**Kick-off: rear chuck for tube lasers**

Our customer builds laser tube cutters, leases them to job shops and pays for every repair under the lease. It needs an air-operated rotating rear chuck. The chuck rides on the feed carriage, grips the tail of a tube, pushes it toward the laser and turns it in step with the front chuck. We plan 400 a year.

**The work**
- Round and square tube, 22 to 38 mm across.
- At least 300 N at each gripping point at 0.6 MPa. Supply pressure can reach 0.9 MPa.
- No slip under a 400 N feed push. Up to 5 kg of tube hangs in the grip.
- A round test bar runs true within 0.15 mm at the grip.
- The spindle is rated for 30 N m and must reach 120 rpm, turning endlessly.
- The tube is earthed for the laser's height sensor (2 A), with no current through the bearings.
- One 24 V home pulse per turn.

**The machine around it**
- To keep scrap short, the front 120 mm must enter the front chuck's 110 mm bore.
- The spindle axis is 115 mm above the carriage. The carriage has six M10 holes at 46 mm pitch in two rows 142 mm apart, with 8 mm dowels midway between them.
- The machine supplies a servo and a 60-frame reducer: 50 mm pilot, four M5 on a 70 mm circle, shaft 14 x 35 mm, 12 N m at up to 450 rpm.
- Motor, reducer, hoses and cables aside, nothing may stand more than 200 mm behind the chuck's housing.
- Mass without motor: 38 kg at most.
- The machine's valves trap the air if the supply fails.
- Metal dust and spatter are always present.

**Money and repair**
- Works cost: 1,400 euro or less. Dedicated tooling: 10,000 euro or less.
- Gripping surfaces and the clamp's moving seals must be replaceable with the chuck on its carriage.

# The design

**What the tube asks of the grip**

A square tube has to be centred in both directions. Two fingers centre it in one direction only, and three do not fit a square. I use four fingers, 90 degrees apart, that close together.

The feed push sets the pad surface, since a tube is not always loaded hard against an end stop. Four contacts at 300 N with smooth steel (friction about 0.15) hold 180 N, and even 450 N each holds only 270 N. The pads are therefore serrated, for which I assume a friction of 0.3.

**The cylinder turns with the nose**

A fixed cylinder behind the spindle would need no rotating air feed. But its thrust, 2.8 kN at 0.9 MPa, would run through a turning thrust bearing, and back through the spindle bearings, whenever a gripped tube turns.

So the cylinder sits in the nose and its force stays inside the rotating part. The bore is 63 mm, which gives 1.87 kN at 0.6 MPa, and the stroke is 15 mm. The barrel is turned from C45. A hard anodised aluminium liner is pressed into it as the running surface, and the piston is aluminium with a seal and a wear band.

**Levers, not slides**

Radial slides would be simpler to explain. In a 95 mm nose, though, a slide beside the 16 mm draw core can be guided over less than 40 mm, while the pad stands 82 mm ahead. Friction in the guide would then be at least 2 x 0.15 x 82 / 40 = 0.62 of the grip force, in metal dust.

I use four levers on 8 mm pins, 31 mm from the axis. Each has a roller at its tail and an exchangeable finger at its front. A draw head on the piston rod carries four fins with straight cam slots at 22 degrees. Pushed forward, it spreads the tails and closes the fingers. The outer sides of the slots pull them open again.

- Grip per finger with the fingers open: 1,870 / 4 = 468 N along the axis and 468 / tan 22° = 1,158 N outward. Then (1,158 x 45 − 468 x 16) / 82 = 0.54 kN.
- Friction should leave about 0.45 kN, an estimate to be tested. A 50 mm bore would leave about 0.28 kN, too little.
- Range: the pads close from 44 to 19 mm across. A 15 degree cam would grip harder, but with this stroke it would stop at about 28 mm.

The worst finger load comes from a flat tube at 0.9 MPa, when two fingers take everything: nearly 1.8 kN each. At the lever's rear screw hole that is 1.8 kN x 60 mm = 108 N m on about 200 mm³ of section modulus, or over 500 MPa. Mild steel would yield, so levers and fingers are milled from 42CrMo4. That sum leaves out fatigue at the hole's edge, which must be worked out before release. The levers are hardened; on the fingers only the pad is, which keeps their threads tough. Rollers are 100Cr6.

**Driving it from above**

The tail must stay free for air and earth, so the reducer cannot sit on the axis. Its 12 N m is also short of 30. An AT5 belt, 25 mm wide, runs from 25 to 76 teeth. That ratio of 3.04 turns 450 rpm into 148, and 30 N m at the spindle takes 9.9 N m at the reducer.

The reducer bolts to a plate that slides in slots and is pulled up by one screw and nut. The plate sits on a motor box hollowed from flat bar and welded to a base and two gussets. A window in the box gives access to the belt and to the small pulley's keyless bush. Guard panels, lid and brackets are laser-cut sheet, bent or rolled where needed.

**Housing and bearings**

The housing decides the mass. It holds about 1.84 million mm³ of metal: 5.0 kg in aluminium, 13 kg in cast iron. The chuck weighs 31 to 34 kg with the first and 39 to 42 kg with the second, which is over the limit. A casting die would consume the tooling allowance and the bores would still need machining, so the housing is milled from a 6061 block. Both bearing seats are bored from the rear in one set-up.

Two 7011 angular contact bearings stand back to back, 65 mm apart, with spacers ground to one length. Their 55 mm bore is set by the spindle's three 10 mm ways, two for air and one for wires: at 17 mm radius, the air ways leave 5.5 mm of wall under the journals. The spindle is 42CrMo4, ground between centres.

Aluminium grows more than steel: over 101 mm and 30 K, by about 0.036 mm. The rear cap therefore stands 0.5 mm off the housing and clamps the outer rings through conical washers, which follow that movement.

**Air and earth through a turning tail**

A bought two-passage union hangs on an adapter in the hub. A slotted strap stops its body from turning. The capsule slip ring sits on the union's rear with its rotor reaching into the union's bore, so it adds only 15 mm of length.

Two 6 mm tubes join union and hub. The reducer's underside passes 59 mm from the axis, so both tubes leave by elbows and are laid within 56 mm. The earth leads run down the spindle's centre, leave through the barrel and end on the jaw head. Outside the barrel they loop to about 76 mm from the axis, but behind the part that enters the front chuck. An inductive sensor reads a target on the spindle flange once a turn.

With steel balls the bearings would be a second path to earth beside the slip ring, and a small share of the 2 A could take it. The 7011 pair therefore has ceramic balls. The union's own bearings are spared by a flanged acetal bush on the screw that stands in the strap's slot, so the strap does not earth the union's body.

**Building and repairing it**

The cylinder is assembled, leak-tested and bolted to the spindle. The spindle is pressed through the front bearing, then spacers, rear bearing, cap, guard, pulley and locknut follow from behind. Motor mount and belt come next, then draw head, jaw head with its levers, stop plate and fingers. Hub, union and slip ring close the tail.

Machined sizes alone will not bring four pads true, so each finger's lap is ground to suit its lever, by 0.5 mm at most.

For repair, a finger comes off with two screws. With fingers, covers and stop plate off, the jaw head, draw head and cylinder cap come off forward and expose the cylinder seals. The O-rings are catalogue sizes.

**Check against the brief**

- Tube 22 to 38 mm: met, 19 to 44 mm.
- 300 N per grip point: to be tested; 0.54 kN before friction, about 0.45 kN expected if all four pads share it. A tube wider one way loads one pair more; the difference that still leaves 300 N must be worked out.
- 400 N feed push: to be tested; 4 x 0.45 x 0.3 = 0.54 kN.
- 5 kg of tube: shown only while the front chuck carries the tube's other end, 49 N against about 450 N a finger; the buyer must say whether it always does.
- Runout 0.15 mm: to be tested; fingers are ground until a bar runs within 0.1 mm.
- 30 N m and 120 rpm: met; 9.9 of 12 N m before belt losses, and 148 rpm.
- 0.9 MPa: to be tested on the cylinder; union and air tubes are rated for 1 MPa.
- Earth, 2 A: to be tested; two 2 A circuits lead past the bearings to the jaw head, but from there to the tube the current crosses greased lever pins.
- No current through the bearings: to be tested; ceramic balls insulate the 7011 pair, and the acetal bush in the strap's slot spares the union's own bearings.
- Grip on trapped air: not met; a leak between the machine's valves and the piston loosens it.
- Home pulse: met; one target passes a sensor of 4 mm range at about 2 mm.
- Carriage and reducer: met; axis 115 mm up, six M10 holes at 46 x 142 mm, 8 mm dowels midway; 50 mm pilot, M5 on 70 mm, 14 mm bush.
- Dust and spatter: to be tested; seals, wiper, covers and grease guard the moving parts, but the finger slots are open in front and the outer earth leads need a sleeve.
- Front 120 mm into a 110 mm bore: met; 99.4 mm over the screw heads with fingers open.
- 200 mm behind the housing: met, 177 mm.
- 38 kg: met, 34 kg at most.
- Repair on the carriage: met for the cylinder seals, which come out forward; open for the fingers, until spares are worked out that need no lap ground to suit.
- Works cost: not costed; every piece must be priced against the 1,400 euro before release. Bar, plate and bought drive parts serve it; the ceramic balls and the acetal bush add to it.
- Tooling: not costed. No piece needs a die, but fixtures are still to be priced.

Trade-offs I accept:

- The fingers have no equaliser, so a flat tube is held by two of them or needs a pair of taller fingers. On square tube this stays open.
- Friction holds only about 10 N m on a 38 mm tube and 6 on a 22 mm one, or 7 and 4 under the full feed push. The rest of the 30 N m accelerates the chuck.
- A new belt must pass over the tail, so union, hub, strap, guard cover and the motor plate with its reducer come off first.

One weakness I do not accept: the cams do not lock, so a leak between the machine's valves and the piston loosens the grip, and a turning tube can drop or fly out. Before release the barrel needs a pilot-operated check valve in its closing way, with a bleed screw to empty the cylinder for repair. Still to be worked out are the valve's size and its place in the barrel's 20 mm rear wall, a pilot way from the opening side, the pressure that opens it, and a place for the bleed screw that can be reached on the carriage. The model does not yet have this valve and screw.

design.py (build123d, millimetres) builds the pieces and their assembly, and ends with product, the parts list, where each made piece names the folder of its shop programs. Its other words: bodies: what moves as one, the first standing still; joins: how the copies of a body hold; joints: a tree, each at 0 in the pose drawn; flexible: thin and springy; stops: copies that meet at the end of a range; loops: pins that close a linkage; couples: gears, screws, belts and cables; cables: drawn only; order: each copy with the way it comes from, and how far; show: about six seconds of the product at work; stands: false if it is held, hung or bolted down; mounted: what a wall, door or bench holds; along: threaded on before the wire is fixed; tube: a soft hose that may be pinched shut; hosted: borne by the machine named in part_of; part_of: the larger machine; yearly: how many are made in a year; spec: the ratings, loads, sizes and flows of such a product; drives: what moves each axis; tools: tool points with their payload. Part 1 of 3:

FILE: design.py
"""Pneumatic four-finger rear chuck of a laser tube cutter.

X runs along the spindle toward the fingers, from the housing's rear face. Round pieces are built along their own Z.
"""
from functools import cache
from math import asin, cos, degrees, hypot, pi, radians, sin, tan

from build123d import *


# ---------------------------------------------------------------- standard sizes
PITCH = {3: 0.5, 4: 0.7, 5: 0.8, 6: 1.0, 8: 1.25, 10: 1.5}
CLEAR = {3: 3.4, 4: 4.5, 5: 5.5, 6: 6.6, 8: 9, 10: 11}
CBORE = {5: 9.5, 6: 11, 8: 14, 10: 17.5}
CSINK = {5: 11.3}
G18_D, G18_PITCH, G18_CORE = 9.728, 0.907, 8.8  # G1/8, ISO 228
PRESS, SLIP, SPIGOT_PLAY = 0.02, 0.03, 0.04  # on the diameter
LEAD = 0.5  # lead-in chamfer
SHEET, BEND_R = 2, 2


def polar(r, angle):
    return r * cos(radians(angle)), r * sin(radians(angle))


def circle_of(count, r, first=0):
    return [polar(r, first + 360 * k / count) for k in range(count)]


def chamfered(corners, face):
    """(radius, z) points from (z, diameter) or (z, diameter, chamfer) corners; face is the way that the end faces run."""
    spots = [Vector(c[1] / 2, c[0]) for c in corners]
    spots = [spots[0] + Vector(face, 0), *spots, spots[-1] + Vector(face, 0)]
    points = []
    for before, here, after, corner in zip(spots, spots[1:], spots[2:], corners):
        points += [here + (near - here).normalized() * corner[2] for near in (before, after)] if len(corner) > 2 else [here]
    return [(p.X, p.Y) for p in points]


def outside(*corners):
    return chamfered(corners, -1)


def inside(*corners):
    return chamfered(corners, 1)


def fillet_centre(before, corner, after):
    """The middle of the arc that rounds a corner (x, y, radius)."""
    here = Vector(corner[:2])
    a, b = [(Vector(near[:2]) - here).normalized() for near in (before, after)]
    return tuple(here + (a + b) * (corner[2] / a.cross(b).length))[:2]


# ---------------------------------------------------------------- housing
CENTRE = 115
HOUSING_L, HOUSING_W, HOUSING_CHAMFER = 122, 116, 10
HOUSING_TOP = CENTRE + HOUSING_W / 2
FOOT_W, FOOT_T, FOOT_CORNER, FOOT_FILLET = 170, 30, 4, 3
FOOT_ROW, FOOT_STEP, FOOT_CBORE_DEPTH, FOOT_DOWEL = 71, 46, 11, 8
FOOT_HOLES = [(HOUSING_L / 2 + k * FOOT_STEP, s * FOOT_ROW) for s in (-1, 1) for k in (-1, 0, 1)]  # M10 into the feed carriage
FOOT_DOWELS = [(HOUSING_L / 2 + k * FOOT_STEP / 2, s * FOOT_ROW) for s in (-1, 1) for k in (-1, 1)]

# ---------------------------------------------------------------- bearings: a matched pair of 7011, back to back
JOURNAL_D, BEARING_D, BEARING_W = 55, 90, 18
SEAT_D = JOURNAL_D + 0.01  # k5
NECK_D, SEAL_D, SEAL_W, SEAL_Z = 68, 80, 8, 4  # lip seal 68 x 80 x 8
SHOULDER_X, THROAT_D = 110, 76  # the front outer ring stops on the housing's shoulder
# The cap's flange stays clear of the housing, so its screws clamp the outer rings whatever their width; conical washers keep 12 kN on them warm or cold
CAP_D, CAP_T, CAP_GAP, CAP_SPIGOT, CAP_PLAY, CAP_WASHER_T = 112, 5, 0.5, 9.5, 0.12, 1.3
CAP_X, CAP_HOLES, CAP_TAP = -CAP_GAP - CAP_T, circle_of(6, 51), 15
CAP_GUARD_HOLES = [polar(51, a) for a in (30, 150, 210, 330)]
REAR_BEARING_X, FRONT_BEARING_X = CAP_SPIGOT - CAP_GAP, SHOULDER_X - BEARING_W
SPACER_X = REAR_BEARING_X + BEARING_W
SPACER_L = FRONT_BEARING_X - SPACER_X  # both are ground together to one length, so the locknut gives the preload that is ground into the pair
CAP_OUT = outside((0, CAP_D, LEAD), (CAP_T, CAP_D), (CAP_T, BEARING_D - CAP_PLAY), (CAP_T + CAP_SPIGOT, BEARING_D - CAP_PLAY, LEAD))
CAP_IN = inside((0, NECK_D + 1, LEAD), (SEAL_Z, NECK_D + 1), (SEAL_Z, SEAL_D), (CAP_T + CAP_SPIGOT, SEAL_D, LEAD))
HOUSING_IN = inside((0, BEARING_D, LEAD), (SHOULDER_X, BEARING_D), (SHOULDER_X, THROAT_D), (HOUSING_L - SEAL_W, THROAT_D), (HOUSING_L - SEAL_W, SEAL_D), (HOUSING_L, SEAL_D, LEAD))
INNER_SPACER_OUT, INNER_SPACER_IN = outside((0, 67, LEAD), (SPACER_L, 67, LEAD)), inside((0, 55.2, LEAD), (SPACER_L, 55.2, LEAD))
OUTER_SPACER_OUT, OUTER_SPACER_IN = outside((0, 89.8, LEAD), (SPACER_L, 89.8, LEAD)), inside((0, 79, LEAD), (SPACER_L, 79, LEAD))

# ---------------------------------------------------------------- belt drive: AT5, 25 to 76 teeth, good for 36 N m at the spindle
BELT_PITCH, BELT_W, BELT_BACK, BELT_CENTRES = 5, 25, 1.5, 89.4  # belt 450 long
LARGE_TEETH, SMALL_TEETH, TOOTH_DEPTH, TOOTH_GAP, TOOTH_FLANK = 76, 25, 1.2, 3.7, 25  # AT5 grooves
LARGE_D, SMALL_D = [teeth * BELT_PITCH / pi - 1.22 for teeth in (LARGE_TEETH, SMALL_TEETH)]
MOTOR_Z = CENTRE + BELT_CENTRES
PULLEY_X, PULLEY_W, PULLEY_RECESS_D, PULLEY_RECESS = -43, 29, 82, 25
RIM_D, RIM_T = 125, 1  # the large pulley's rims guide the belt; the small one has none, and slides into it on the reducer's shaft
PULLEY_L = REAR_BEARING_X - PULLEY_X
PULLEY_OUT = outside(
    (0, RIM_D), (RIM_T, RIM_D), (RIM_T, LARGE_D), (PULLEY_W - RIM_T, LARGE_D), (PULLEY_W - RIM_T, RIM_D), (PULLEY_W, RIM_D), (PULLEY_W, NECK_D), (PULLEY_L, NECK_D, 1))
PULLEY_IN = inside((0, PULLEY_RECESS_D, LEAD), (PULLEY_RECESS, PULLEY_RECESS_D), (PULLEY_RECESS, JOURNAL_D, LEAD), (PULLEY_L, JOURNAL_D, LEAD))
KEY_W, KEY_H, KEY_L, KEY_SUNK, KEY_X = 10, 8, 22, 5, -4  # DIN 6885 A
KEYWAY_TO = JOURNAL_D / 2 + 3.3
LOCKNUT_D, LOCKNUT_L, LOCKNUT_PITCH = 78, 26, 2  # M55 x 2
LOCKNUT_X = PULLEY_X + PULLEY_RECESS - LOCKNUT_L

# ---------------------------------------------------------------- motor mount
BOX_X, BOX_L, BOX_W, BOX_H = -45, 60, 120, 86
BOX_ROOM_L, BOX_ROOM_W, BOX_ROOM_H, BOX_ROOM_R = 50, 86, 74, 9
BOX_TOP = HOUSING_TOP + BOX_H
WINDOW_W, WINDOW_H, WINDOW_Z = 56, 40, 217  # to guide the belt, feel its tension and tighten the small pulley
LID_W, LID_H, LID_CORNER, LID_HOLES, LID_TAP = 88, 48, 4, (-37, 37), 7.1
BASE_X, BASE_L, BASE_T = BOX_X + BOX_L, 67, 15
BASE_HOLES, BASE_CBORE_DEPTH, BASE_TAP = [(x, y) for x in (25, 53) for y in (-34, 34)], 8.5, 16
BASE_DOWELS, DOWEL_D, DOWEL_L, DOWEL_SUNK = [(39, -15), (39, 15)], 6, 16, 8
GUSSET_T, GUSSET = 6, [(0, 0), (64, 0), (64, 18), (19, 44), (0, 44)]
PLATE_W, PLATE_H, PLATE_T, PLATE_CORNER, PLATE_BELOW = 118, 88, 12, 2, 42
PLATE_X, PLATE_TOP = BOX_X - PLATE_T, PLATE_H - PLATE_BELOW
PILOT_D, MOTOR_HOLES = 50, circle_of(4, 35, 45)  # 60-frame reducer face: pilot 50 H7, 4 x M5 on PCD 70
INPUT_D, INPUT_L = 14, 35  # that reducer's shaft, from its mounting face
# The small pulley's keyless bush is sunk into it, so that all of its taper lies on that shaft; its screws face the window
TAPER_D, TAPER_T, TAPER_ROOM_D, TAPER_SCREWS = 31, 5, 32, circle_of(4, 11, 45)
TAPER_END = PLATE_X + INPUT_L - PULLEY_X
SMALL_OUT = outside((0, SMALL_D, LEAD), (PULLEY_W, SMALL_D, 1))
SMALL_IN = inside(
    (0, INPUT_D, LEAD), (TAPER_END, INPUT_D, LEAD), (TAPER_END, TAPER_D), (TAPER_END - TAPER_T, TAPER_D), (TAPER_END - TAPER_T, TAPER_ROOM_D), (PULLEY_W, TAPER_ROOM_D))
PLATE_SCREWS, PLATE_TRAVEL, PLATE_TAP = [(y, z) for y in (-51, 51) for z in (-12.5, 38)], 10, 13
PLATE_DROP = 2  # the slots run on under the washers, so that the belt can be slackened
BLOCK_X, BLOCK_L, BLOCK_W, BLOCK_T = -60, 39, 25, 10
BLOCK_HOLES, TENSION_X, TENSION_L, TENSION_TAP = (20.5, 33), PLATE_X + PLATE_T / 2, 35, 15

# ---------------------------------------------------------------- guard, strap and home sensor
GUARD_R, GUARD_DEPTH, GUARD_GAP = 87, 42, 0.5
GUARD_PLATE_X = CAP_X - SHEET
GUARD_PLATE_TOP, GUARD_PLATE_HOLE, GUARD_PASS_D = HOUSING_W / 2 - GUARD_GAP, 72, 12.5  # it passes over the cap's screws
BAND_ANGLE = 268  # its ends stay 1 clear of the motor box
POST_D, POST_L, POST_PEG, POST_TAP = 8, GUARD_PLATE_X - BOX_X, 5, 8
POSTS = [polar(78.5, 270 + s * a) for s in (-1, 1) for a in (32, 70, 108)]
POST_OUT = outside((0, POST_D, 0.3), (POST_L, POST_D), (POST_L, POST_PEG - 0.2), (POST_L + SHEET, POST_PEG - 0.2, 0.3))
COVER_X, COVER_HOLE = BOX_X - SHEET, 69
COVER_NOTCH_W, COVER_NOTCH_Z = BOX_W + 2 * GUARD_GAP, BELT_CENTRES - PLATE_BELOW - PLATE_DROP - GUARD_GAP
PAD_W, PAD_H, PAD_T, PAD_Z = 36, 14, 5, 56
STRAP_HOLES = (-9, 9)
STRAP_W, STRAP_L, STRAP_Z, STRAP_LEG, STRAP_CORNER = 28, 113, 37, 26, 5
STRAP_X = COVER_X - PAD_T
STRAP_SLOT_X, STRAP_SLOT_L, STRAP_SLOT_W, STAY_X, STAY_L = -145, 24, 8.5, -148, 60
STAY_BUSH_D, STAY_BUSH_BORE, STAY_FLANGE_D, STAY_FLANGE_T = 8, 5.3, 12, 1.5  # it insulates the union's body from the strap
STAY_GAP = 3  # the screw floats in the slot with its bush, and its nut locks it to the union; pressed down, the strap lands on the bush's flange before it yields
BRACKET_X, BRACKET_WEB, BRACKET_L, BRACKET_OUT, BRACKET_W, BRACKET_CORNER = 90, 27, 55, 21, 30, 4
BRACKET_SLOT_X, BRACKET_SLOT_L, BRACKET_ROWS, BRACKET_SCREW_X, BRACKET_TAP = 12, 16, (-9, 9), 105, 9.3
SENSOR_X, SENSOR_D, SENSOR_L, SENSOR_TAIL, SENSOR_GAP, SENSOR_NUT_T = 135, 12, 34, 8, 1.5, 4  # M12 x 1
TIE_AT, TIE_W, TIE_H = (83, -98, 112), 20, 10

# ---------------------------------------------------------------- spindle; angles count from the first finger
PHASE = 121.5  # the first finger, from +Y over the top
TAIL_X, TAIL_D, TAIL_L, RELIEF_X, RELIEF_D, RELIEF_W = -52, 50, 7, -21, 52, 4
NECK_X, FLANGE_X, FLANGE_T, NOSE_D = SHOULDER_X, 154, 12, 95
BARREL_X = FLANGE_X + FLANGE_T
NOSE_SPIGOT_D, NOSE_SPIGOT_L = 60, 4
SPINDLE_FACE = BARREL_X - TAIL_X
SPINDLE_L = SPINDLE_FACE + NOSE_SPIGOT_L - 0.1
SPINDLE_OUT = outside(
    (0, TAIL_D - SPIGOT_PLAY, LEAD), (TAIL_L, TAIL_D - SPIGOT_PLAY), (TAIL_L, JOURNAL_D - SLIP, 1.4), (REAR_BEARING_X - TAIL_X - 1, JOURNAL_D - SLIP),
    (REAR_BEARING_X - TAIL_X, SEAT_D), (NECK_X - TAIL_X, SEAT_D), (NECK_X - TAIL_X, NECK_D, 1), (FLANGE_X - TAIL_X, NECK_D),
    (FLANGE_X - TAIL_X, NOSE_D, LEAD), (SPINDLE_FACE, NOSE_D, LEAD), (SPINDLE_FACE, NOSE_SPIGOT_D - SPIGOT_PLAY), (SPINDLE_L, NOSE_SPIGOT_D - SPIGOT_PLAY, LEAD))
WAY_D, PORT_R, CLOSE_PORT, OPEN_PORT = 10, 17, 60, 240  # two air ways and a wire way
CENTRE_D, CENTRE_ANGLE = 12, 60  # the wire way's mouths take the grinder's centres
PORT_ANGLES = (CLOSE_PORT, OPEN_PORT)
PORTS = [polar(PORT_R, a) for a in PORT_ANGLES]
PORT_SEAL_D, PORT_SEAL_DEPTH = 14, 1.1  # for O-ring 11 x 1.5
KEY_ANGLE = CLOSE_PORT + 90
FLANGE_HOLES, FLANGE_TAP = circle_of(8, 40), 10
FLANGE_DOWEL = polar(40, 157.5)
TARGET_ANGLE, TARGET_R, TARGET_HEEL, TARGET_REACH = 67.5, 40.5, 6, 21
TARGET_W, TARGET_L, TARGET_T = 18, 21, 8
TARGET = [(-TARGET_HEEL, 0, 0), (-TARGET_HEEL, -TARGET_T, 0), (TARGET_REACH - TARGET_T, -TARGET_T, 4.5), (TARGET_REACH - TARGET_T, -TARGET_L, 0),
          (TARGET_REACH, -TARGET_L, 0), (TARGET_REACH, 0, 0)]
TARGET_SCREW_Y, TARGET_PIN_Y, TARGET_PIN_D = 4, -5, 4
TARGET_SCREW, TARGET_PIN = [tuple(Vector(TARGET_R, y).rotate(Axis.Z, TARGET_ANGLE))[:2] for y in (TARGET_SCREW_Y, TARGET_PIN_Y)]

# ---------------------------------------------------------------- hub, union and slip ring
HUB_X, HUB_D, HUB_L, HUB_COLLAR_D, HUB_COLLAR_L, HUB_BORE = -72, 64, 18, 62, 8.5, 14
HUB_FLOOR, HUB_END = TAIL_X - HUB_X, HUB_L + HUB_COLLAR_L
HUB_OUT = outside((0, HUB_D, LEAD), (HUB_L, HUB_D, LEAD), (HUB_L, HUB_COLLAR_D), (HUB_END, HUB_COLLAR_D, LEAD))
HUB_IN = inside((0, HUB_BORE, LEAD), (HUB_FLOOR, HUB_BORE), (HUB_FLOOR, TAIL_D), (HUB_END, TAIL_D, LEAD))
HUB_PORT_Z, HUB_SPOT_R, HUB_SPOT_D, HUB_PORT_TAP, HUB_PORT_DEPTH, AIR_D = 8, 31, 14, 7.5, 17, 4
HUB_HOLES, HUB_CBORE_DEPTH, HUB_TAP = circle_of(2, 13.3, KEY_ANGLE), 5.5, 12
HUB_SET_ANGLES, HUB_SET_L = (0, 180), 25
ADAPTER_D, ADAPTER_T, ADAPTER_NECK_D, ADAPTER_L, ADAPTER_SHANK, ADAPTER_BORE = 54, 5, 37, 17, 16, 8
ADAPTER_PILOT_D, ADAPTER_PILOT_L, ADAPTER_GROOVE_D, ADAPTER_GROOVE_W = 20, 2, 12.6, 6
ADAPTER_X, ADAPTER_END = HUB_X - ADAPTER_L, ADAPTER_L + ADAPTER_SHANK
ADAPTER_OUT = outside(
    (-ADAPTER_PILOT_L, ADAPTER_PILOT_D - SPIGOT_PLAY, LEAD), (0, ADAPTER_PILOT_D - SPIGOT_PLAY), (0, ADAPTER_D, LEAD), (ADAPTER_T, ADAPTER_D, LEAD),
    (ADAPTER_T, ADAPTER_NECK_D), (ADAPTER_L, ADAPTER_NECK_D, 1), (ADAPTER_L, HUB_BORE - SLIP), (ADAPTER_END, HUB_BORE - SLIP, LEAD))
ADAPTER_SLOT_R, ADAPTER_SLOTS = 23, (45, 135, 225, 315)
UNION_TURN = PHASE + 8.5
UNION_X, UNION_D, UNION_L, UNION_SEAM, UNION_SHAFT_D = -162, 55, 53, 6, 30
ROTOR_Z, ROTOR_L, ROTOR_FLAT_R, ROTOR_PORT_Z, ROTOR_WAY_R = UNION_L + 0.5, ADAPTER_X - UNION_X, 25.5, 61, 10
INLETS, INLET_SPOT_R, INLET_REACH = [(180, 28, 50), (0, 36, 30)], 26.5, 18  # side, place along the body, rise of the mouth
INLET_L, INLET_D, INLET_TUBE, COLLAR_D, COLLAR_L = 20, 15, 8, 10, 5
RING_FLANGE_D, RING_FLANGE_T, RING_D, RING_L, RING_STUB_D = 44, 2.5, 22, 15, 8
RING_HOLES = circle_of(3, 17, 116)
SLEEVE_D, SLEEVE_Z, SLEEVE_L = 11, 2.2, 6  # a soft sleeve in the union's rotor turns the slip ring's
CONNECTOR_X, CONNECTOR_D, CONNECTOR_L = -34, 7, 14  # the earth leads' plug and socket, in the wire way
TUBE_D, TUBE_BORE, TUBE_IN = 6, 4, 7
ELBOW_REACH, ELBOW_L, ROTOR_SWIVEL = 16, 16, 10
LOOP = [(-87, 51.5, 72), (-69, 52.5, 52)]  # the opening tube from the rotor to the hub: x, radius, angle; the closing tube lies opposite

# ---------------------------------------------------------------- cylinder, inside
BARREL_L, BARREL_WALL, BARREL_BORE, BORE_D, LINER_L, STROKE = 84, 20, 68, 63, 35, 15
BARREL_OUT = outside((0, NOSE_D, LEAD), (BARREL_L, NOSE_D, LEAD))
BARREL_RECESS = inside((0, NOSE_SPIGOT_D, LEAD), (NOSE_SPIGOT_L, NOSE_SPIGOT_D))
BARREL_ROOM = inside((BARREL_WALL, BARREL_BORE), (BARREL_L - 2, BARREL_BORE), (BARREL_L, BARREL_BORE + 1.5))
GALLERY_D, GALLERY_R, CROSS_Z, INLET_Z, PLUG_L, PLUG_TAP = 5, 38.5, 12, 57, 5, 6.7
GALLERY_AT, CROSS_END = polar(GALLERY_R, OPEN_PORT), CROSS_Z + 3
WIRE_ANGLE, WIRE_HOLE_D = 202.5, 6
LINER_X = BARREL_X + BARREL_WALL
LINER_PRESS, LINER_CLOSES = 0.07, 0.1  # the anodising adds 0.025 to the fit; pressed in, the bore closes to size
LINER_OUT = outside((0, BARREL_BORE + LINER_PRESS, LEAD), (LINER_L, BARREL_BORE + LINER_PRESS, 0.3))
LINER_IN = inside((0, BORE_D + LINER_CLOSES), (LINER_L - 1.5, BORE_D + LINER_CLOSES), (LINER_L, BORE_D + 1.2))
ROD_D, ROD_PLAY, ROD_L, ROD_STUD_D, ROD_TAP = 20, 0.06, 50, 10, 15
ROD_SOCKET_D, ROD_SOCKET = 11, 3.5
ROD_IN = inside((ROD_L - ROD_SOCKET, ROD_SOCKET_D), (ROD_L, ROD_SOCKET_D, LEAD))
PISTON_L, PISTON_WEB, PISTON_POCKET_D, PISTON_RIM_D = 18, 8, 27, 50
PISTON_OUT = outside((0, BORE_D - 0.4, LEAD), (PISTON_L, BORE_D - 0.4, LEAD))
PISTON_SEAL, WEAR_GROOVE = (57, 3, 4.7), (60, 10.5, 5)  # root diameter, start, width
STUD_SEAL_D, STUD_SEAL_DEPTH = 14, 1.1  # for O-ring 10 x 1.5
PISTON_IN = inside(
    (0, PISTON_RIM_D), (1, PISTON_RIM_D), (1, PISTON_POCKET_D, LEAD), (PISTON_L - PISTON_WEB, PISTON_POCKET_D), (PISTON_L - PISTON_WEB, ROD_STUD_D + 0.1),
    (PISTON_L - STUD_SEAL_DEPTH, ROD_STUD_D + 0.1), (PISTON_L - STUD_SEAL_DEPTH, STUD_SEAL_D), (PISTON_L, STUD_SEAL_D))
ROD_X, ROD_STUD_L, ROD_THREAD_L = LINER_X + PISTON_L, 17.5, 12
ROD_OUT = outside((-ROD_STUD_L, ROD_STUD_D, 1), (0, ROD_STUD_D), (0, ROD_D - ROD_PLAY), (ROD_L, ROD_D - ROD_PLAY, 0.8))
GLAND_X, RING_X, RING_T = ROD_X + STROKE, BARREL_X + BARREL_L, 12
HEAD_X = RING_X + RING_T
GLAND_SEAT, GLAND_L, GLAND_SPIGOT = RING_X - GLAND_X, HEAD_X - GLAND_X, 10
HEAD_SPIGOT_D, HEAD_SPIGOT_L, HEAD_BORE = 68, 2.5, 38
BUSH_D, BUSH_L, WIPER_D, WIPER_L = 24, 16, 28, 5
GLAND_FLOOR = GLAND_L - HEAD_SPIGOT_L - 0.2
GLAND_OUT = outside(
    (0, 36), (1, 36), (1, 60, LEAD), (GLAND_SEAT - GLAND_SPIGOT, 60), (GLAND_SEAT - GLAND_SPIGOT, BARREL_BORE - SPIGOT_PLAY, LEAD),
    (GLAND_SEAT, BARREL_BORE - SPIGOT_PLAY), (GLAND_SEAT, NOSE_D, LEAD), (GLAND_L, NOSE_D, LEAD))
GLAND_IN = inside(
    (0, BUSH_D, LEAD), (BUSH_L, BUSH_D), (BUSH_L, ROD_D + 0.3), (GLAND_SEAT - WIPER_L, ROD_D + 0.3), (GLAND_SEAT - WIPER_L, WIPER_D), (GLAND_SEAT, WIPER_D, 0.3),
    (GLAND_SEAT, HEAD_BORE), (GLAND_FLOOR, HEAD_BORE, LEAD), (GLAND_FLOOR, HEAD_SPIGOT_D), (GLAND_L, HEAD_SPIGOT_D, LEAD))
GLAND_SEAL, ROD_SEAL = (64, GLAND_SEAT - 7, 3.3), (24, 19.5, 3.3)  # root diameter, start, width
GLAND_HOLES, GLAND_CBORE_DEPTH, GLAND_TAP = circle_of(6, 40.5, 30), 5.5, 11
NOSE_DOWEL, NOSE_DOWEL_L = polar(40.5, 60), RING_T + 2 * DOWEL_SUNK  # one pin clocks barrel, cap and jaw head to the home target
BUSH_PRESS = 0.06  # its bore closes by as much
BUSH_OUT = outside((0, BUSH_D + BUSH_PRESS, 0.3), (BUSH_L, BUSH_D + BUSH_PRESS, LEAD))
BUSH_IN = inside((0, ROD_D + BUSH_PRESS, 0.3), (BUSH_L, ROD_D + BUSH_PRESS, 0.3))

# ---------------------------------------------------------------- jaw head, cams and levers
JAWS = (0, 90, 180, 270)
HEAD_L, HEAD_COLLAR, HEAD_WAIST, SHELL_T = 90, 10, 70, 1.5
WAIST_D = NOSE_D - 2 * SHELL_T
HEAD_OUT = outside((-HEAD_SPIGOT_L, HEAD_SPIGOT_D - SPIGOT_PLAY, LEAD), (0, HEAD_SPIGOT_D - SPIGOT_PLAY), (0, NOSE_D, LEAD), (HEAD_L, NOSE_D, LEAD))
GUIDE_D, GUIDE_Z = 16, 60  # the draw head's nose runs in this bore, ahead of the cams
HEAD_IN = inside(
    (-HEAD_SPIGOT_L, HEAD_BORE, LEAD), (GUIDE_Z, HEAD_BORE), (GUIDE_Z, GUIDE_D, LEAD), (HEAD_L - HEAD_SPIGOT_L, GUIDE_D), (HEAD_L - HEAD_SPIGOT_L, HEAD_BORE), (HEAD_L, HEAD_BORE, LEAD))
HEAD_HOLES, HEAD_SEAT, HEAD_TAP = circle_of(4, 27.5, 45), 22, 12
JAW_W, LEVER_W, LEVER_PLAY, MOUTH_W = 18, 12, 0.1, 18.5
SLOT_Z, SLOT_FLOOR_R, SLOT_CORNER, RELIEF_Z, RELIEF_RUN, PIN_ROOM = 12, 17.5, 5.2, 36, 6, 14  # the slots are wider at the tail pins
SLOT_SIDE = [(HEAD_L, (LEVER_W + LEVER_PLAY) / 2, 0), (RELIEF_Z + RELIEF_RUN, (LEVER_W + LEVER_PLAY) / 2, 0), (RELIEF_Z, PIN_ROOM / 2, SLOT_CORNER), (SLOT_Z, PIN_ROOM / 2, SLOT_CORNER)]
SLOT = SLOT_SIDE + [(z, -y, r) for z, y, r in SLOT_SIDE[::-1]]
SLOT_EDGE_R = ((WAIST_D / 2)**2 - ((LEVER_W + LEVER_PLAY) / 2)**2)**0.5
FIN_WAY_R, FIN_WAY_W, FIN_WAY_Z = 39, 11, 18
HEEL_WAY_R, HEEL_WAY_DEPTH = 33, 4  # pockets in the cylinder cap for the fins' heels
PIVOT_X, PIVOT_R, PIVOT_D, PIVOT_L = 335, 31, 8, 36
PIVOT_SPOT, PIVOT_SPOT_D, PIVOT_POINT, PUNCH_D = 27, 10, 1.4, 5  # a punch drives each pin out again
TAIL_PIN, PIN_D, ROLLER_D, FIN_T, FORK_W = (-45, -16), 6, 12, 6, 6.3
TAIL_PIN_X, TAIL_PIN_R = PIVOT_X + TAIL_PIN[0], PIVOT_R + TAIL_PIN[1]
ROLLER_OUT, ROLLER_IN = outside((0, ROLLER_D, 0.3), (FIN_T, ROLLER_D, 0.3)), inside((0, PIN_D + SLIP, LEAD), (FIN_T, PIN_D + SLIP, LEAD))
# Each of the draw head's four fins has a straight cam slot, open to the front, for one lever's roller; all is packed with grease
DRAW_X, DRAW_L, DRAW_PILOT, DRAW_SEAT, NOSE_PLAY = ROD_X + ROD_L, 79, 3, 47, 0.03
FIN_D, FIN_TIP_D, FIN_Z, FIN_KNEE, FIN_END, FIN_FILLET, FIN_LEAD, CORE_R = 74, 54, 2, 20, 41, 0.5, 1, 8.2
FIN_HEEL_D = 55  # the heel backs the hook that opens a finger, and is bevelled at 45 degrees to clear the cap
FIN_SHOULDER = FIN_Z + (FIN_D - FIN_HEEL_D) / 2
DRAW_OUT = outside(
    (-DRAW_PILOT, ROD_SOCKET_D - SLIP, LEAD), (0, ROD_SOCKET_D - SLIP, 0.4), (0, GUIDE_D), (FIN_Z, GUIDE_D, 1), (FIN_Z, FIN_HEEL_D), (FIN_SHOULDER, FIN_D), (FIN_KNEE, FIN_D),
    (FIN_END, FIN_TIP_D), (FIN_END, GUIDE_D - NOSE_PLAY), (DRAW_L, GUIDE_D - NOSE_PLAY, 1))
DRAW_IN = inside((-DRAW_PILOT, CLEAR[6]), (DRAW_SEAT, CLEAR[6]), (DRAW_SEAT, CBORE[6], 0.4), (DRAW_L, CBORE[6]))
CAM_ANGLE, CAM_L, CAM_W, CAM_MOUTH = 22, 18.8, ROLLER_D + 0.1, TAIL_PIN_R + ROLLER_D / 2 + 0.05


def on_cam(run, across):
    """(z, radius) on the draw head: run up the cam slot from the open roller's middle, and across it outward."""
    c, s = polar(1, CAM_ANGLE)
    return TAIL_PIN_X - DRAW_X - run * c + across * s, TAIL_PIN_R + run * s + across * c


def cam_flank(across, r):
    """Where that line along the cam slot lies at the radius r."""
    return on_cam((r - on_cam(0, across)[1]) / sin(radians(CAM_ANGLE)), across)


CAM = [(FIN_END + 2, CAM_MOUTH + 2 + FIN_LEAD, 0), (FIN_END - FIN_LEAD, CAM_MOUTH, 0), (*cam_flank(CAM_W / 2, CAM_MOUTH), 0),
       (*on_cam(CAM_L + CAM_W / 2, CAM_W / 2), 6), (*on_cam(CAM_L + CAM_W / 2, -CAM_W / 2), 6), (*cam_flank(-CAM_W / 2, CORE_R), 5.2), (FIN_END + 2, CORE_R, 0)]
LEVER_WIDE, LAP_END, LAP_FACE, LEVER_TOP, FORK_END, LEVER_FILLET = 9.5, 43, 4, 15, -19, 0.5  # from the pivot
LEVER = [(-51.5, -12.5, 6), (-51.5, -23.6, 5), (-6, -10, 20), (5.5, -10, 6), (13.5, LAP_FACE, 6.5), (LAP_END, LAP_FACE, 1.5), (LAP_END, LEVER_TOP, 0), (15, LEVER_TOP, 20), (-12, 11, 25)]
LAP_HOLES = (23.5, 36)
SHANK_L, SHANK_T, THROAT, FINGER_L, PAD_START, FINGER_EDGE, LAP_FILLET = 25.5, 9, 6, 61, 25, 2, 1  # from the lap's end
FINGER = [(-SHANK_L, 10, 0), (-SHANK_L, -SHANK_T, 0), (3, -SHANK_T, 10), (12, -THROAT, 10), (PAD_START, -THROAT, 3.2), (PAD_START, -11.5, 0),
          (45, -14, 30), (57, -8, 5), (FINGER_L, -1, 5), (FINGER_L, 13, 3), (13, 13.5, 25), (-2, 10, 0)]
PAD_BEVEL, PAD_X, GRIP_R = 30, PIVOT_X + LAP_END + 39, 22
# The pad's crown is serrated both ways by 90 degree grooves
CROWN_R, (CROWN_X, CROWN_Y) = FINGER[6][2], fillet_centre(*FINGER[5:8])
CROSS_DEPTH, COMB_DEPTH, COMB_ROWS = 0.5, 0.8, (-3.75, -1.25, 1.25, 3.75)
CROSS_GROOVES = [(CROWN_X + x, CROWN_Y - (CROWN_R**2 - x**2)**0.5 + CROSS_DEPTH) for x in range(-3, 11, 2)]
COMB_FLOOR = CROWN_Y - CROWN_R + COMB_DEPTH
STOP_X, STOP_T, STOP_SPIGOT, STOP_NOTCH_R, STOP_CORNER = HEAD_X + HEAD_L, 10, 2, 21, 3.2
STOP_OUT = outside((-STOP_SPIGOT, HEAD_BORE - SPIGOT_PLAY, LEAD), (0, HEAD_BORE - SPIGOT_PLAY), (0, NOSE_D, LEAD), (STOP_T, NOSE_D, 1))
STOP_HOLES, STOP_TAP = circle_of(4, 39, 45), 7.5
SHELL_X, SHELL_L, SHELL_ANGLE, OIL_HOLE_D, OIL_HOLE_Z = HEAD_X + HEAD_COLLAR + 0.25, HEAD_WAIST - 0.5, 179, 7, 18.5
SHELL_HOLES, SHELL_TAP = [(a, z) for a in (13.5, 166.5) for z in (5.5, 63)], 5.6
LUG_T, LUG_HOLES = 0.6, (2, 4)  # the two rear screws on the far seam carry the earth lugs

# ---------------------------------------------------------------- features
UP = (Align.CENTER, Align.CENTER, Align.MIN)
DOWN = (Align.CENTER, Align.CENTER, Align.MAX)
FLIP = Rot(180, 0, 0)


def half_section(out, bore=None):
    with BuildSketch(Plane.XZ) as section:
        Polygon(*out, *(bore or [(0, out[0][1]), (0, out[-1][1])])[::-1], align=None)
    return section.sketch


def tube_section(bore, d, z, length):
    return half_section([(d / 2, z), (d / 2, z + length)], [(bore / 2, z), (bore / 2, z + length)])


def rounded(corners, plane=Plane.XY):
    """A sketch through (x, y, corner radius)."""
    with BuildSketch(plane) as sketch:
        Polygon(*[c[:2] for c in corners], align=None)
        for x, y, r in corners:
            if r:
                fillet(sketch.vertices().sort_by_distance((x, y, 0))[0], r)
    return sketch.sketch


def radial(angle, r, z):
    """A place on a round piece, facing outward."""
    return Location(Plane((*polar(r, angle), z), x_dir=(0, 0, 1), z_dir=(*polar(1, angle), 0)))


def tangential(angle, r, side, z):
    """A place on a pin's axis, side to the left of a finger's middle plane."""
    return Rot(0, 0, angle) * Location(Plane((r, side, z), x_dir=(0, 0, 1), z_dir=(0, 1, 0)))


def rotor_elbow(angle):
    return radial(angle, ROTOR_FLAT_R, ROTOR_PORT_Z) * Rot(0, 0, 90 - ROTOR_SWIVEL)


def hub_elbow(angle):
    return radial(angle, HUB_SPOT_R, HUB_PORT_Z) * Rot(0, 0, -90)


def facing(point, way):
    return Location(Plane(point, z_dir=way))


def drill(d, depth):
    Cylinder(d / 2, depth, align=DOWN, mode=Mode.SUBTRACT)


def lead_in(d):
    Cone(0, d / 2 + LEAD, d / 2 + LEAD, align=DOWN, mode=Mode.SUBTRACT)


def core_depth(m, depth):
    return depth + 1.6 * PITCH[m]


def tapped(m, depth):
    drill(m, depth)
    drill(m - PITCH[m], core_depth(m, depth))


def counterbored(m, seat, depth):
    drill(CBORE[m], seat)
    drill(CLEAR[m], depth)


def countersunk(m, depth):
    Cone(0, CSINK[m] / 2, CSINK[m] / 2, align=DOWN, mode=Mode.SUBTRACT)
    drill(CLEAR[m], depth)


def tooth_gaps(teeth, d):
    flank = [(d / 2 - depth, TOOTH_GAP / 2 - depth * tan(radians(TOOTH_FLANK))) for depth in (TOOTH_DEPTH, -0.1)]
    with BuildSketch() as gaps:
        with PolarLocations(0, teeth):
            Polygon(*[(x, -y) for x, y in flank], *flank[::-1], align=None)
    return gaps.sketch


def vee(x, y, size):
    """The section of a 90 degree groove with its root at (x, y), open toward -Y."""
    return [(x, y, 0), (x - size, y - size, 0), (x + size, y - size, 0)]


# ---------------------------------------------------------------- fixed pieces
@cache
def make_housing():
    foot, side, cut = FOOT_W / 2, HOUSING_W / 2, HOUSING_CHAMFER
    half = [(foot, 0, 0), (foot, FOOT_T, 0), (side, FOOT_T, FOOT_FILLET), (side, HOUSING_TOP - cut, 0), (side - cut, HOUSING_TOP, 0)]
    with BuildPart() as housing:
        extrude(rounded(half + [(-y, z, r) for y, z, r in half[::-1]], Plane.YZ), HOUSING_L)
        fillet([e for e in housing.edges().filter_by(Axis.Z) if abs(e.center().Y) > side + 1], FOOT_CORNER)
        revolve(Plane.YZ * Pos(0, CENTRE) * half_section(HOUSING_IN), Axis((0, 0, CENTRE), (1, 0, 0)), mode=Mode.SUBTRACT)
        with Locations([facing((0, y, CENTRE + z), (-1, 0, 0)) for y, z in CAP_HOLES]):
            tapped(5, CAP_TAP)
        with Locations([(x, y, FOOT_T) for x, y in FOOT_HOLES]):
            counterbored(10, FOOT_CBORE_DEPTH, FOOT_T)
        with Locations([(x, y, FOOT_T) for x, y in FOOT_DOWELS]):
            drill(FOOT_DOWEL, FOOT_T)
        with Locations([(BASE_X + x, y, HOUSING_TOP) for x, y in BASE_HOLES]):
            tapped(8, BASE_TAP)
        with Locations([(BASE_X + x, y, HOUSING_TOP) for x, y in BASE_DOWELS]):
            drill(DOWEL_D - PRESS, DOWEL_SUNK)
        with Locations([facing((BRACKET_SCREW_X, -side, CENTRE + z), (0, -1, 0)) for z in BRACKET_ROWS]):
            tapped(5, BRACKET_TAP)
    return housing.part


def make_bearing_cap():
    with BuildPart() as cap:
        revolve(half_section(CAP_OUT, CAP_IN), Axis.Z)
        with Locations([(x, y, CAP_T) for x, y in CAP_HOLES]):
            drill(CLEAR[5], CAP_T)
        with Locations([(x, y, CAP_T) for x, y in CAP_GUARD_HOLES]):
            drill(4, CAP_T)
    return cap.part


def turned(out, bore=None):
    with BuildPart() as piece:
        revolve(half_section(out, bore), Axis.Z)
    return piece.part


def make_outer_spacer():
    return turned(OUTER_SPACER_OUT, OUTER_SPACER_IN)


def make_motor_box():
    room = BOX_ROOM_W / 2
    with BuildPart() as box:
        Box(BOX_L, BOX_W, BOX_H, align=(Align.MIN, Align.CENTER, Align.MIN))
        extrude(rounded([(-room, 0, 0), (room, 0, 0), (room, BOX_ROOM_H, BOX_ROOM_R), (-room, BOX_ROOM_H, BOX_ROOM_R)], Plane.YZ), BOX_ROOM_L, mode=Mode.SUBTRACT)
        with Locations([facing((0, y, MOTOR_Z - HOUSING_TOP + z), (-1, 0, 0)) for y, z in PLATE_SCREWS]):
            tapped(6, PLATE_TAP)
        with Locations([(BLOCK_X - BOX_X + x, 0, BOX_H) for x in BLOCK_HOLES]):
            drill(5, BOX_H - BOX_ROOM_H)
        front = Plane((BOX_L, 0, WINDOW_Z - HOUSING_TOP), x_dir=(0, 1, 0), z_dir=(1, 0, 0))
        with BuildSketch(front):
            RectangleRounded(WINDOW_W, WINDOW_H, BOX_ROOM_R)
        extrude(amount=BOX_ROOM_L - BOX_L, mode=Mode.SUBTRACT)
        with Locations([front * Pos(y, 0) for y in LID_HOLES]):
            tapped(4, LID_TAP)
    return box.part


def make_window_lid():
    with BuildPart() as lid:
        with BuildSketch():
            RectangleRounded(LID_W, LID_H, LID_CORNER)
            with Locations([(y, 0) for y in LID_HOLES]):
                Circle(CLEAR[4] / 2, mode=Mode.SUBTRACT)
        extrude(amount=SHEET)
    return lid.part


def make_mount_base():
    with BuildPart() as base:
        Box(BASE_L, BOX_W, BASE_T, align=(Align.MIN, Align.CENTER, Align.MIN))
        with Locations([(x, y, BASE_T) for x, y in BASE_HOLES]):
            counterbored(8, BASE_CBORE_DEPTH, BASE_T)
        with Locations([(x, y, BASE_T) for x, y in BASE_DOWELS]):
            drill(DOWEL_D + SLIP, BASE_T)
    return base.part


@cache
def make_gusset():
    with BuildPart() as gusset:
        with BuildSketch():
            Polygon(*GUSSET, align=None)
        extrude(amount=GUSSET_T)
    return gusset.part


def make_motor_plate():
    with BuildPart() as plate:
        with BuildSketch():
            with Locations((0, PLATE_TOP - PLATE_H / 2)):
                RectangleRounded(PLATE_W, PLATE_H, PLATE_CORNER)
            Circle(PILOT_D / 2, mode=Mode.SUBTRACT)
            with Locations(MOTOR_HOLES):
                Circle(5 / 2, mode=Mode.SUBTRACT)
            with Locations([(y, z + (PLATE_DROP - PLATE_TRAVEL) / 2) for y, z in PLATE_SCREWS]):
                SlotCenterToCenter(PLATE_TRAVEL + PLATE_DROP, CLEAR[6], rotation=90, mode=Mode.SUBTRACT)
        extrude(amount=PLATE_T)
        with Locations(facing((0, PLATE_TOP, PLATE_T / 2), (0, 1, 0))):
            tapped(6, TENSION_TAP)
    return plate.part


def make_tension_block():
    with BuildPart() as block:
        Box(BLOCK_L, BLOCK_W, BLOCK_T, align=(Align.MIN, Align.CENTER, Align.MIN))
        with Locations([(x, 0, BLOCK_T) for x in BLOCK_HOLES]):
            drill(CLEAR[5], BLOCK_T)
        with Locations((TENSION_X - BLOCK_X, 0, BLOCK_T)):
            drill(CLEAR[6], BLOCK_T)
    return block.part


def make_guard_plate():
    with BuildPart() as plate:
        with BuildSketch():
            Circle(GUARD_R - SHEET)
            with Locations((0, GUARD_PLATE_TOP)):
                Rectangle(2 * GUARD_R, GUARD_R, align=(Align.CENTER, Align.MIN), mode=Mode.SUBTRACT)
            Circle(GUARD_PLATE_HOLE / 2, mode=Mode.SUBTRACT)
            with Locations(CAP_HOLES):
                Circle(GUARD_PASS_D / 2, mode=Mode.SUBTRACT)
            with Locations(CAP_GUARD_HOLES):
                Circle(CLEAR[4] / 2, mode=Mode.SUBTRACT)
            with Locations(POSTS):
                Circle(POST_PEG / 2, mode=Mode.SUBTRACT)
        extrude(amount=SHEET)
    return plate.part


def make_guard_band():
    with BuildPart() as band:
        revolve(tube_section(2 * (GUARD_R - SHEET), 2 * GUARD_R, 0, GUARD_DEPTH), Axis.Z, BAND_ANGLE)
    return band.part


@cache
def make_guard_post():
    with BuildPart() as post:
        revolve(half_section(POST_OUT), Axis.Z)
        with Locations(FLIP):
            tapped(4, POST_TAP)
    return post.part


def make_guard_cover():
    with BuildPart() as cover:
        with BuildSketch():
            Circle(GUARD_R)
            with Locations((0, GUARD_PLATE_TOP)):
                Rectangle(2 * GUARD_R, GUARD_R, align=(Align.CENTER, Align.MIN), mode=Mode.SUBTRACT)
            with Locations((0, COVER_NOTCH_Z)):
                Rectangle(COVER_NOTCH_W, GUARD_R, align=(Align.CENTER, Align.MIN), mode=Mode.SUBTRACT)
            Circle(COVER_HOLE / 2, mode=Mode.SUBTRACT)
            with Locations(POSTS):
                Circle(CLEAR[4] / 2, mode=Mode.SUBTRACT)
            with Locations([(y, PAD_Z - CENTRE) for y in STRAP_HOLES]):
                Circle(CLEAR[6] / 2, mode=Mode.SUBTRACT)
        extrude(amount=SHEET)
    return cover.part


def make_strap_pad():
    with BuildPart() as pad:
        with BuildSketch():
            RectangleRounded(PAD_W, PAD_H, 1)
            with Locations([(y, 0) for y in STRAP_HOLES]):
                Circle(5 / 2, mode=Mode.SUBTRACT)
        extrude(amount=PAD_T)
    return pad.part


def make_strap():
    bend = BEND_R + SHEET
    with BuildPart() as strap:
        extrude(rounded([(-STRAP_L, 0, 0), (0, 0, bend), (0, STRAP_LEG, 0), (-SHEET, STRAP_LEG, 0), (-SHEET, SHEET, BEND_R), (-STRAP_L, SHEET, 0)], Plane.XZ), STRAP_W / 2, both=True)
        chamfer(strap.edges().filter_by(Axis.Z).group_by(Axis.X)[0], STRAP_CORNER)
        with BuildSketch():
            with Locations((STRAP_SLOT_X - STRAP_X, 0)):
                SlotOverall(STRAP_SLOT_L, STRAP_SLOT_W)
        extrude(amount=SHEET, mode=Mode.SUBTRACT)
        with Locations([facing((0, y, PAD_Z - STRAP_Z), (1, 0, 0)) for y in STRAP_HOLES]):
            drill(CLEAR[5], SHEET)
    return strap.part


def make_stay_bush():
    """It fills the stay screw from its head to its nut."""
    length = CENTRE - UNION_D / 2 - NUT[5][1] - STRAP_Z + STAY_GAP
    return turned(
        outside((0, STAY_FLANGE_D), (STAY_FLANGE_T, STAY_FLANGE_D), (STAY_FLANGE_T, STAY_BUSH_D), (length, STAY_BUSH_D)),
        inside((0, STAY_BUSH_BORE), (length, STAY_BUSH_BORE)))


def make_sensor_bracket():
    bend, web, out = BEND_R + SHEET, BRACKET_WEB, BRACKET_OUT
    side = [(0, 0, 0), (web + SHEET, 0, bend), (web + SHEET, out - SHEET, BEND_R), (BRACKET_L, out - SHEET, 0), (BRACKET_L, out, 0), (web, out, bend), (web, SHEET, BEND_R), (0, SHEET, 0)]
    with BuildPart() as bracket:
        extrude(rounded(side, Plane.XZ), BRACKET_W / 2, both=True)
        ends = bracket.edges().filter_by(Axis.Z).group_by(Axis.X)
        fillet(ends[0] + ends[-1], BRACKET_CORNER)
        with BuildSketch():
            with Locations([(BRACKET_SLOT_X, y) for y in BRACKET_ROWS]):
                SlotOverall(BRACKET_SLOT_L, CLEAR[5])
        extrude(amount=SHEET, mode=Mode.SUBTRACT)
        with Locations((SENSOR_X - BRACKET_X, 0, out)):
            drill(SENSOR_D + 0.4, SHEET)
    return bracket.part


# ---------------------------------------------------------------- turning pieces
def make_spindle():
    with BuildPart() as spindle:
        revolve(half_section(SPINDLE_OUT), Axis.Z)
        revolve(tube_section(RELIEF_D, NOSE_D, RELIEF_X - TAIL_X, RELIEF_W), Axis.Z, mode=Mode.SUBTRACT)
        with Locations([(x, y, SPINDLE_L) for x, y in [(0, 0), *PORTS]]):
            drill(WAY_D, SPINDLE_L)
        with Locations([(x, y, SPINDLE_FACE) for x, y in FLANGE_HOLES]):
            drill(CLEAR[6], FLANGE_T)
        with Locations((*FLANGE_DOWEL, SPINDLE_FACE)):
            drill(DOWEL_D + SLIP, FLANGE_T)
        with Locations((*TARGET_SCREW, SPINDLE_FACE)):
            drill(5, FLANGE_T)
        with Locations((*TARGET_PIN, SPINDLE_FACE)):
            drill(TARGET_PIN_D - PRESS, FLANGE_T)
        with Locations(Pos(0, 0, SPINDLE_L), FLIP):
            Cone(0, CENTRE_D / 2, CENTRE_D / 2 / tan(radians(CENTRE_ANGLE / 2)), align=DOWN, mode=Mode.SUBTRACT)
        with Locations([Pos(x, y) * FLIP for x, y in HUB_HOLES]):
            tapped(5, HUB_TAP)
        with BuildSketch(Plane(radial(KEY_ANGLE, JOURNAL_D / 2 - KEY_SUNK, KEY_X - TAIL_X))):
            SlotOverall(KEY_L, KEY_W)
        extrude(amount=KEY_H, mode=Mode.SUBTRACT)
    return spindle.part


def make_inner_spacer():
    return turned(INNER_SPACER_OUT, INNER_SPACER_IN)

def make_home_target():
    with BuildPart() as target:
        extrude(rounded(TARGET, Plane.XZ), TARGET_W / 2, both=True)
        with Locations((0, TARGET_SCREW_Y)):
            drill(CLEAR[5], TARGET_T)
        with Locations((0, TARGET_PIN_Y)):
            drill(TARGET_PIN_D + SLIP, TARGET_T)
    return target.part


def make_hub():
    with BuildPart() as hub:
        revolve(half_section(HUB_OUT, HUB_IN), Axis.Z)
        with Locations([Pos(x, y) * FLIP for x, y in HUB_HOLES]):
            counterbored(5, HUB_CBORE_DEPTH, HUB_FLOOR)
        with Locations([(x, y, HUB_FLOOR) for x, y in PORTS]):
            drill(PORT_SEAL_D, PORT_SEAL_DEPTH)
            drill(AIR_D, HUB_FLOOR - HUB_PORT_Z)
        with Locations([radial(a, HUB_D / 2, HUB_PORT_Z) for a in PORT_ANGLES]):
            drill(HUB_SPOT_D, HUB_D / 2 - HUB_SPOT_R)
        with Locations([radial(a, HUB_SPOT_R, HUB_PORT_Z) for a in PORT_ANGLES]):
            drill(G18_D, HUB_PORT_TAP)
            drill(G18_CORE, HUB_PORT_DEPTH)
        with Locations([radial(a, HUB_D / 2, HUB_PORT_Z) for a in HUB_SET_ANGLES]):
            drill(5, HUB_D / 2)
    return hub.part


def make_union_adapter():
    with BuildPart() as adapter:
        revolve(half_section(ADAPTER_OUT), Axis.Z)
        revolve(tube_section(ADAPTER_GROOVE_D, ADAPTER_D, ADAPTER_L + HUB_PORT_Z - ADAPTER_GROOVE_W / 2, ADAPTER_GROOVE_W), Axis.Z, mode=Mode.SUBTRACT)
        with Locations((0, 0, ADAPTER_END)):
            drill(ADAPTER_BORE, ADAPTER_END + ADAPTER_PILOT_L)
        with BuildSketch():
            for angle in ADAPTER_SLOTS:
                SlotCenterPoint(polar(ADAPTER_D / 2, angle), polar(ADAPTER_SLOT_R, angle), CLEAR[4])
        extrude(amount=ADAPTER_T, mode=Mode.SUBTRACT)
    return adapter.part


def make_barrel():
    with BuildPart() as barrel:
        revolve(half_section(BARREL_OUT), Axis.Z)
        for room in (BARREL_RECESS, BARREL_ROOM):
            revolve(half_section(room), Axis.Z, mode=Mode.SUBTRACT)
        with Locations([Pos(x, y) * FLIP for x, y in FLANGE_HOLES]):
            tapped(6, FLANGE_TAP)
        with Locations(Pos(*FLANGE_DOWEL) * FLIP):
            drill(DOWEL_D - PRESS, DOWEL_SUNK)
        with Locations([(x, y, BARREL_L) for x, y in GLAND_HOLES]):
            tapped(5, GLAND_TAP)
        with Locations((*NOSE_DOWEL, BARREL_L)):
            drill(DOWEL_D - PRESS, DOWEL_SUNK)
        with Locations([Pos(x, y, NOSE_SPIGOT_L) * FLIP for x, y in PORTS]):
            drill(PORT_SEAL_D, PORT_SEAL_DEPTH - 0.1)
            drill(GALLERY_D, CROSS_END - NOSE_SPIGOT_L)
        # Closing air goes straight through the wall; opening air runs to the rod side through three drillings, plugged with thread sealant.
        with Locations((*PORTS[0], BARREL_WALL)):
            drill(GALLERY_D, BARREL_WALL)
        with Locations(Pos(*GALLERY_AT) * FLIP):
            drill(6, PLUG_TAP)
            drill(GALLERY_D, INLET_Z + 1)
        for z, to in ((CROSS_Z, PORT_R), (INLET_Z, BORE_D / 2)):
            with Locations(radial(OPEN_PORT, NOSE_D / 2, z)):
                drill(6, PLUG_TAP)
                drill(GALLERY_D, NOSE_D / 2 - to)
        with Locations(Pos(0, 0, NOSE_SPIGOT_L) * FLIP):
            drill(WAY_D, CROSS_END - NOSE_SPIGOT_L)
        with Locations(radial(WIRE_ANGLE, NOSE_D / 2, CROSS_Z)):
            drill(WIRE_HOLE_D, NOSE_D / 2)
    return barrel.part


def make_liner():
    return turned(LINER_OUT, LINER_IN)


def make_piston():
    with BuildPart() as piston:
        revolve(half_section(PISTON_OUT, PISTON_IN), Axis.Z)
        for root, start, width in (PISTON_SEAL, WEAR_GROOVE):
            revolve(tube_section(root, BORE_D, start, width), Axis.Z, mode=Mode.SUBTRACT)
    return piston.part


def make_draw_rod():
    with BuildPart() as rod:
        revolve(half_section(ROD_OUT), Axis.Z)
        revolve(half_section(ROD_IN), Axis.Z, mode=Mode.SUBTRACT)
        with Locations((0, 0, ROD_L)):
            tapped(6, ROD_TAP)
    return rod.part


def make_cylinder_cap():
    with BuildPart() as cap:
        revolve(half_section(GLAND_OUT, GLAND_IN), Axis.Z)
        revolve(tube_section(GLAND_SEAL[0], NOSE_D, *GLAND_SEAL[1:]), Axis.Z, mode=Mode.SUBTRACT)
        revolve(tube_section(ROD_D, *ROD_SEAL), Axis.Z, mode=Mode.SUBTRACT)
        with BuildSketch(Plane.XY.offset(GLAND_FLOOR)):
            for angle in JAWS[:2]:
                SlotOverall(2 * HEEL_WAY_R, FIN_WAY_W, rotation=angle)
        extrude(amount=-HEEL_WAY_DEPTH, mode=Mode.SUBTRACT)
        with Locations([(x, y, GLAND_L) for x, y in GLAND_HOLES]):
            counterbored(5, GLAND_CBORE_DEPTH, RING_T)
        with Locations([(x, y, GLAND_FLOOR) for x, y in HEAD_HOLES]):
            tapped(6, HEAD_TAP)
        with Locations((*NOSE_DOWEL, GLAND_L)):
            drill(DOWEL_D + SLIP, RING_T)
            lead_in(DOWEL_D)
    return cap.part


def make_guide_bush():
    return turned(BUSH_OUT, BUSH_IN)


def make_draw_head():
    fin, far = FIN_T / 2, FIN_D
    corner = [(far, fin, 0), (far, far, 0), (fin, far, 0), (fin, CORE_R, FIN_FILLET), (CORE_R, CORE_R, 0), (CORE_R, fin, FIN_FILLET)]
    with BuildPart() as head:
        revolve(half_section(DRAW_OUT, DRAW_IN), Axis.Z)
        for angle in JAWS:
            extrude(rounded(corner, Plane.XY.rotated((0, 0, angle))), DRAW_L, dir=(0, 0, 1), mode=Mode.SUBTRACT)
            extrude(rounded(CAM, Plane(tangential(angle, 0, 0, 0))), fin + FIN_FILLET, both=True, mode=Mode.SUBTRACT)
            for s in (-1, 1):
                lead = [(FIN_END - FIN_LEAD, s * fin, 0), (FIN_END, s * fin, 0), (FIN_END, s * (fin - FIN_LEAD), 0)]
                extrude(rounded(lead, Plane(radial(angle, TAIL_PIN_R, 0))), far, dir=(*polar(1, angle), 0), mode=Mode.SUBTRACT)
    return head.part


def make_jaw_head():
    slot, front = (LEVER_W + LEVER_PLAY) / 2, HEAD_COLLAR + HEAD_WAIST
    lead = [(SLOT_EDGE_R - LEAD - slot, 0, 0), (NOSE_D / 2, NOSE_D / 2 - SLOT_EDGE_R + LEAD + slot, 0), (NOSE_D / 2, SLOT_EDGE_R - LEAD - slot - NOSE_D / 2, 0)]
    with BuildPart() as head:
        revolve(half_section(HEAD_OUT, HEAD_IN), Axis.Z)
        revolve(tube_section(WAIST_D, NOSE_D + 1, HEAD_COLLAR, HEAD_WAIST), Axis.Z, mode=Mode.SUBTRACT)
        for angle in JAWS:
            extrude(rounded(SLOT, Plane(radial(angle, SLOT_FLOOR_R, 0))), NOSE_D, dir=(*polar(1, angle), 0), mode=Mode.SUBTRACT)
            extrude(rounded(lead, Plane.XY.offset(RELIEF_Z).rotated((0, 0, angle))), HEAD_L, dir=(0, 0, 1), mode=Mode.SUBTRACT)
        for angle in JAWS[:2]:
            with BuildSketch(Plane.XY.offset(FIN_WAY_Z)):
                SlotOverall(2 * FIN_WAY_R, FIN_WAY_W, rotation=angle)
            extrude(amount=-HEAD_L, mode=Mode.SUBTRACT)
            with BuildSketch(Plane.XY.offset(front)):
                Rectangle(2 * NOSE_D, MOUTH_W, rotation=angle)
            extrude(amount=HEAD_L, mode=Mode.SUBTRACT)
        with Locations(Pos(*NOSE_DOWEL) * FLIP):
            drill(DOWEL_D + SLIP, DOWEL_SUNK + 1)
            lead_in(DOWEL_D)
        with Locations([(x, y, HEAD_L) for x, y in HEAD_HOLES]):
            counterbored(6, HEAD_L - HEAD_SEAT, HEAD_L + HEAD_SPIGOT_L)
        with Locations([(x, y, HEAD_L) for x, y in STOP_HOLES]):
            tapped(5, STOP_TAP)
        with Locations([tangential(a, PIVOT_R, NOSE_D / 2, PIVOT_X - HEAD_X) for a in JAWS]):
            drill(PIVOT_SPOT_D, NOSE_D / 2 - PIVOT_SPOT)
            drill(PIVOT_D - PRESS, NOSE_D / 2 + PIVOT_L / 2)
        with Locations([tangential(a, PIVOT_R, PIVOT_SPOT, PIVOT_X - HEAD_X) for a in JAWS]):
            lead_in(PIVOT_D)
        with Locations([tangential(a, PIVOT_R, -PIVOT_L / 2, PIVOT_X - HEAD_X) for a in JAWS]):
            Cone(0, (PIVOT_D - PRESS) / 2, PIVOT_POINT, align=DOWN, mode=Mode.SUBTRACT)
            drill(PUNCH_D, PIVOT_R - PIVOT_L / 2)
        with Locations([radial(a + turn, WAIST_D / 2, SHELL_X - HEAD_X + z) for turn in (0, 180) for a, z in SHELL_HOLES]):
            tapped(4, SHELL_TAP)
    return head.part


@cache
def make_roller():
    return turned(ROLLER_OUT, ROLLER_IN)


@cache
def make_lever():
    """Its origin is the pivot; Y points away from the spindle's axis."""
    with BuildPart() as lever:
        extrude(rounded(LEVER), JAW_W / 2, both=True)
        for s in (-1, 1):
            flank = [(-HEAD_L, s * LEVER_W / 2, 0), (LEVER_WIDE, s * LEVER_W / 2, LEVER_FILLET), (LEVER_WIDE, s * JAW_W, 0), (-HEAD_L, s * JAW_W, 0)]
            extrude(rounded(flank, Plane.XZ), HEAD_L, both=True, mode=Mode.SUBTRACT)
        with BuildSketch(Plane.XZ):
            with Locations((TAIL_PIN[0], 0)):
                SlotOverall(2 * (FORK_END - TAIL_PIN[0]), FORK_W)
        extrude(amount=HEAD_L, both=True, mode=Mode.SUBTRACT)
        for at, d, play in (((0, 0), PIVOT_D, SLIP), (TAIL_PIN, PIN_D, -PRESS)):
            with Locations((*at, LEVER_W / 2)):
                drill(d + play, LEVER_W)
                lead_in(d)
        with Locations([facing((x, LEVER_TOP, 0), (0, 1, 0)) for x in LAP_HOLES]):
            countersunk(5, LEVER_TOP)
    return lever.part
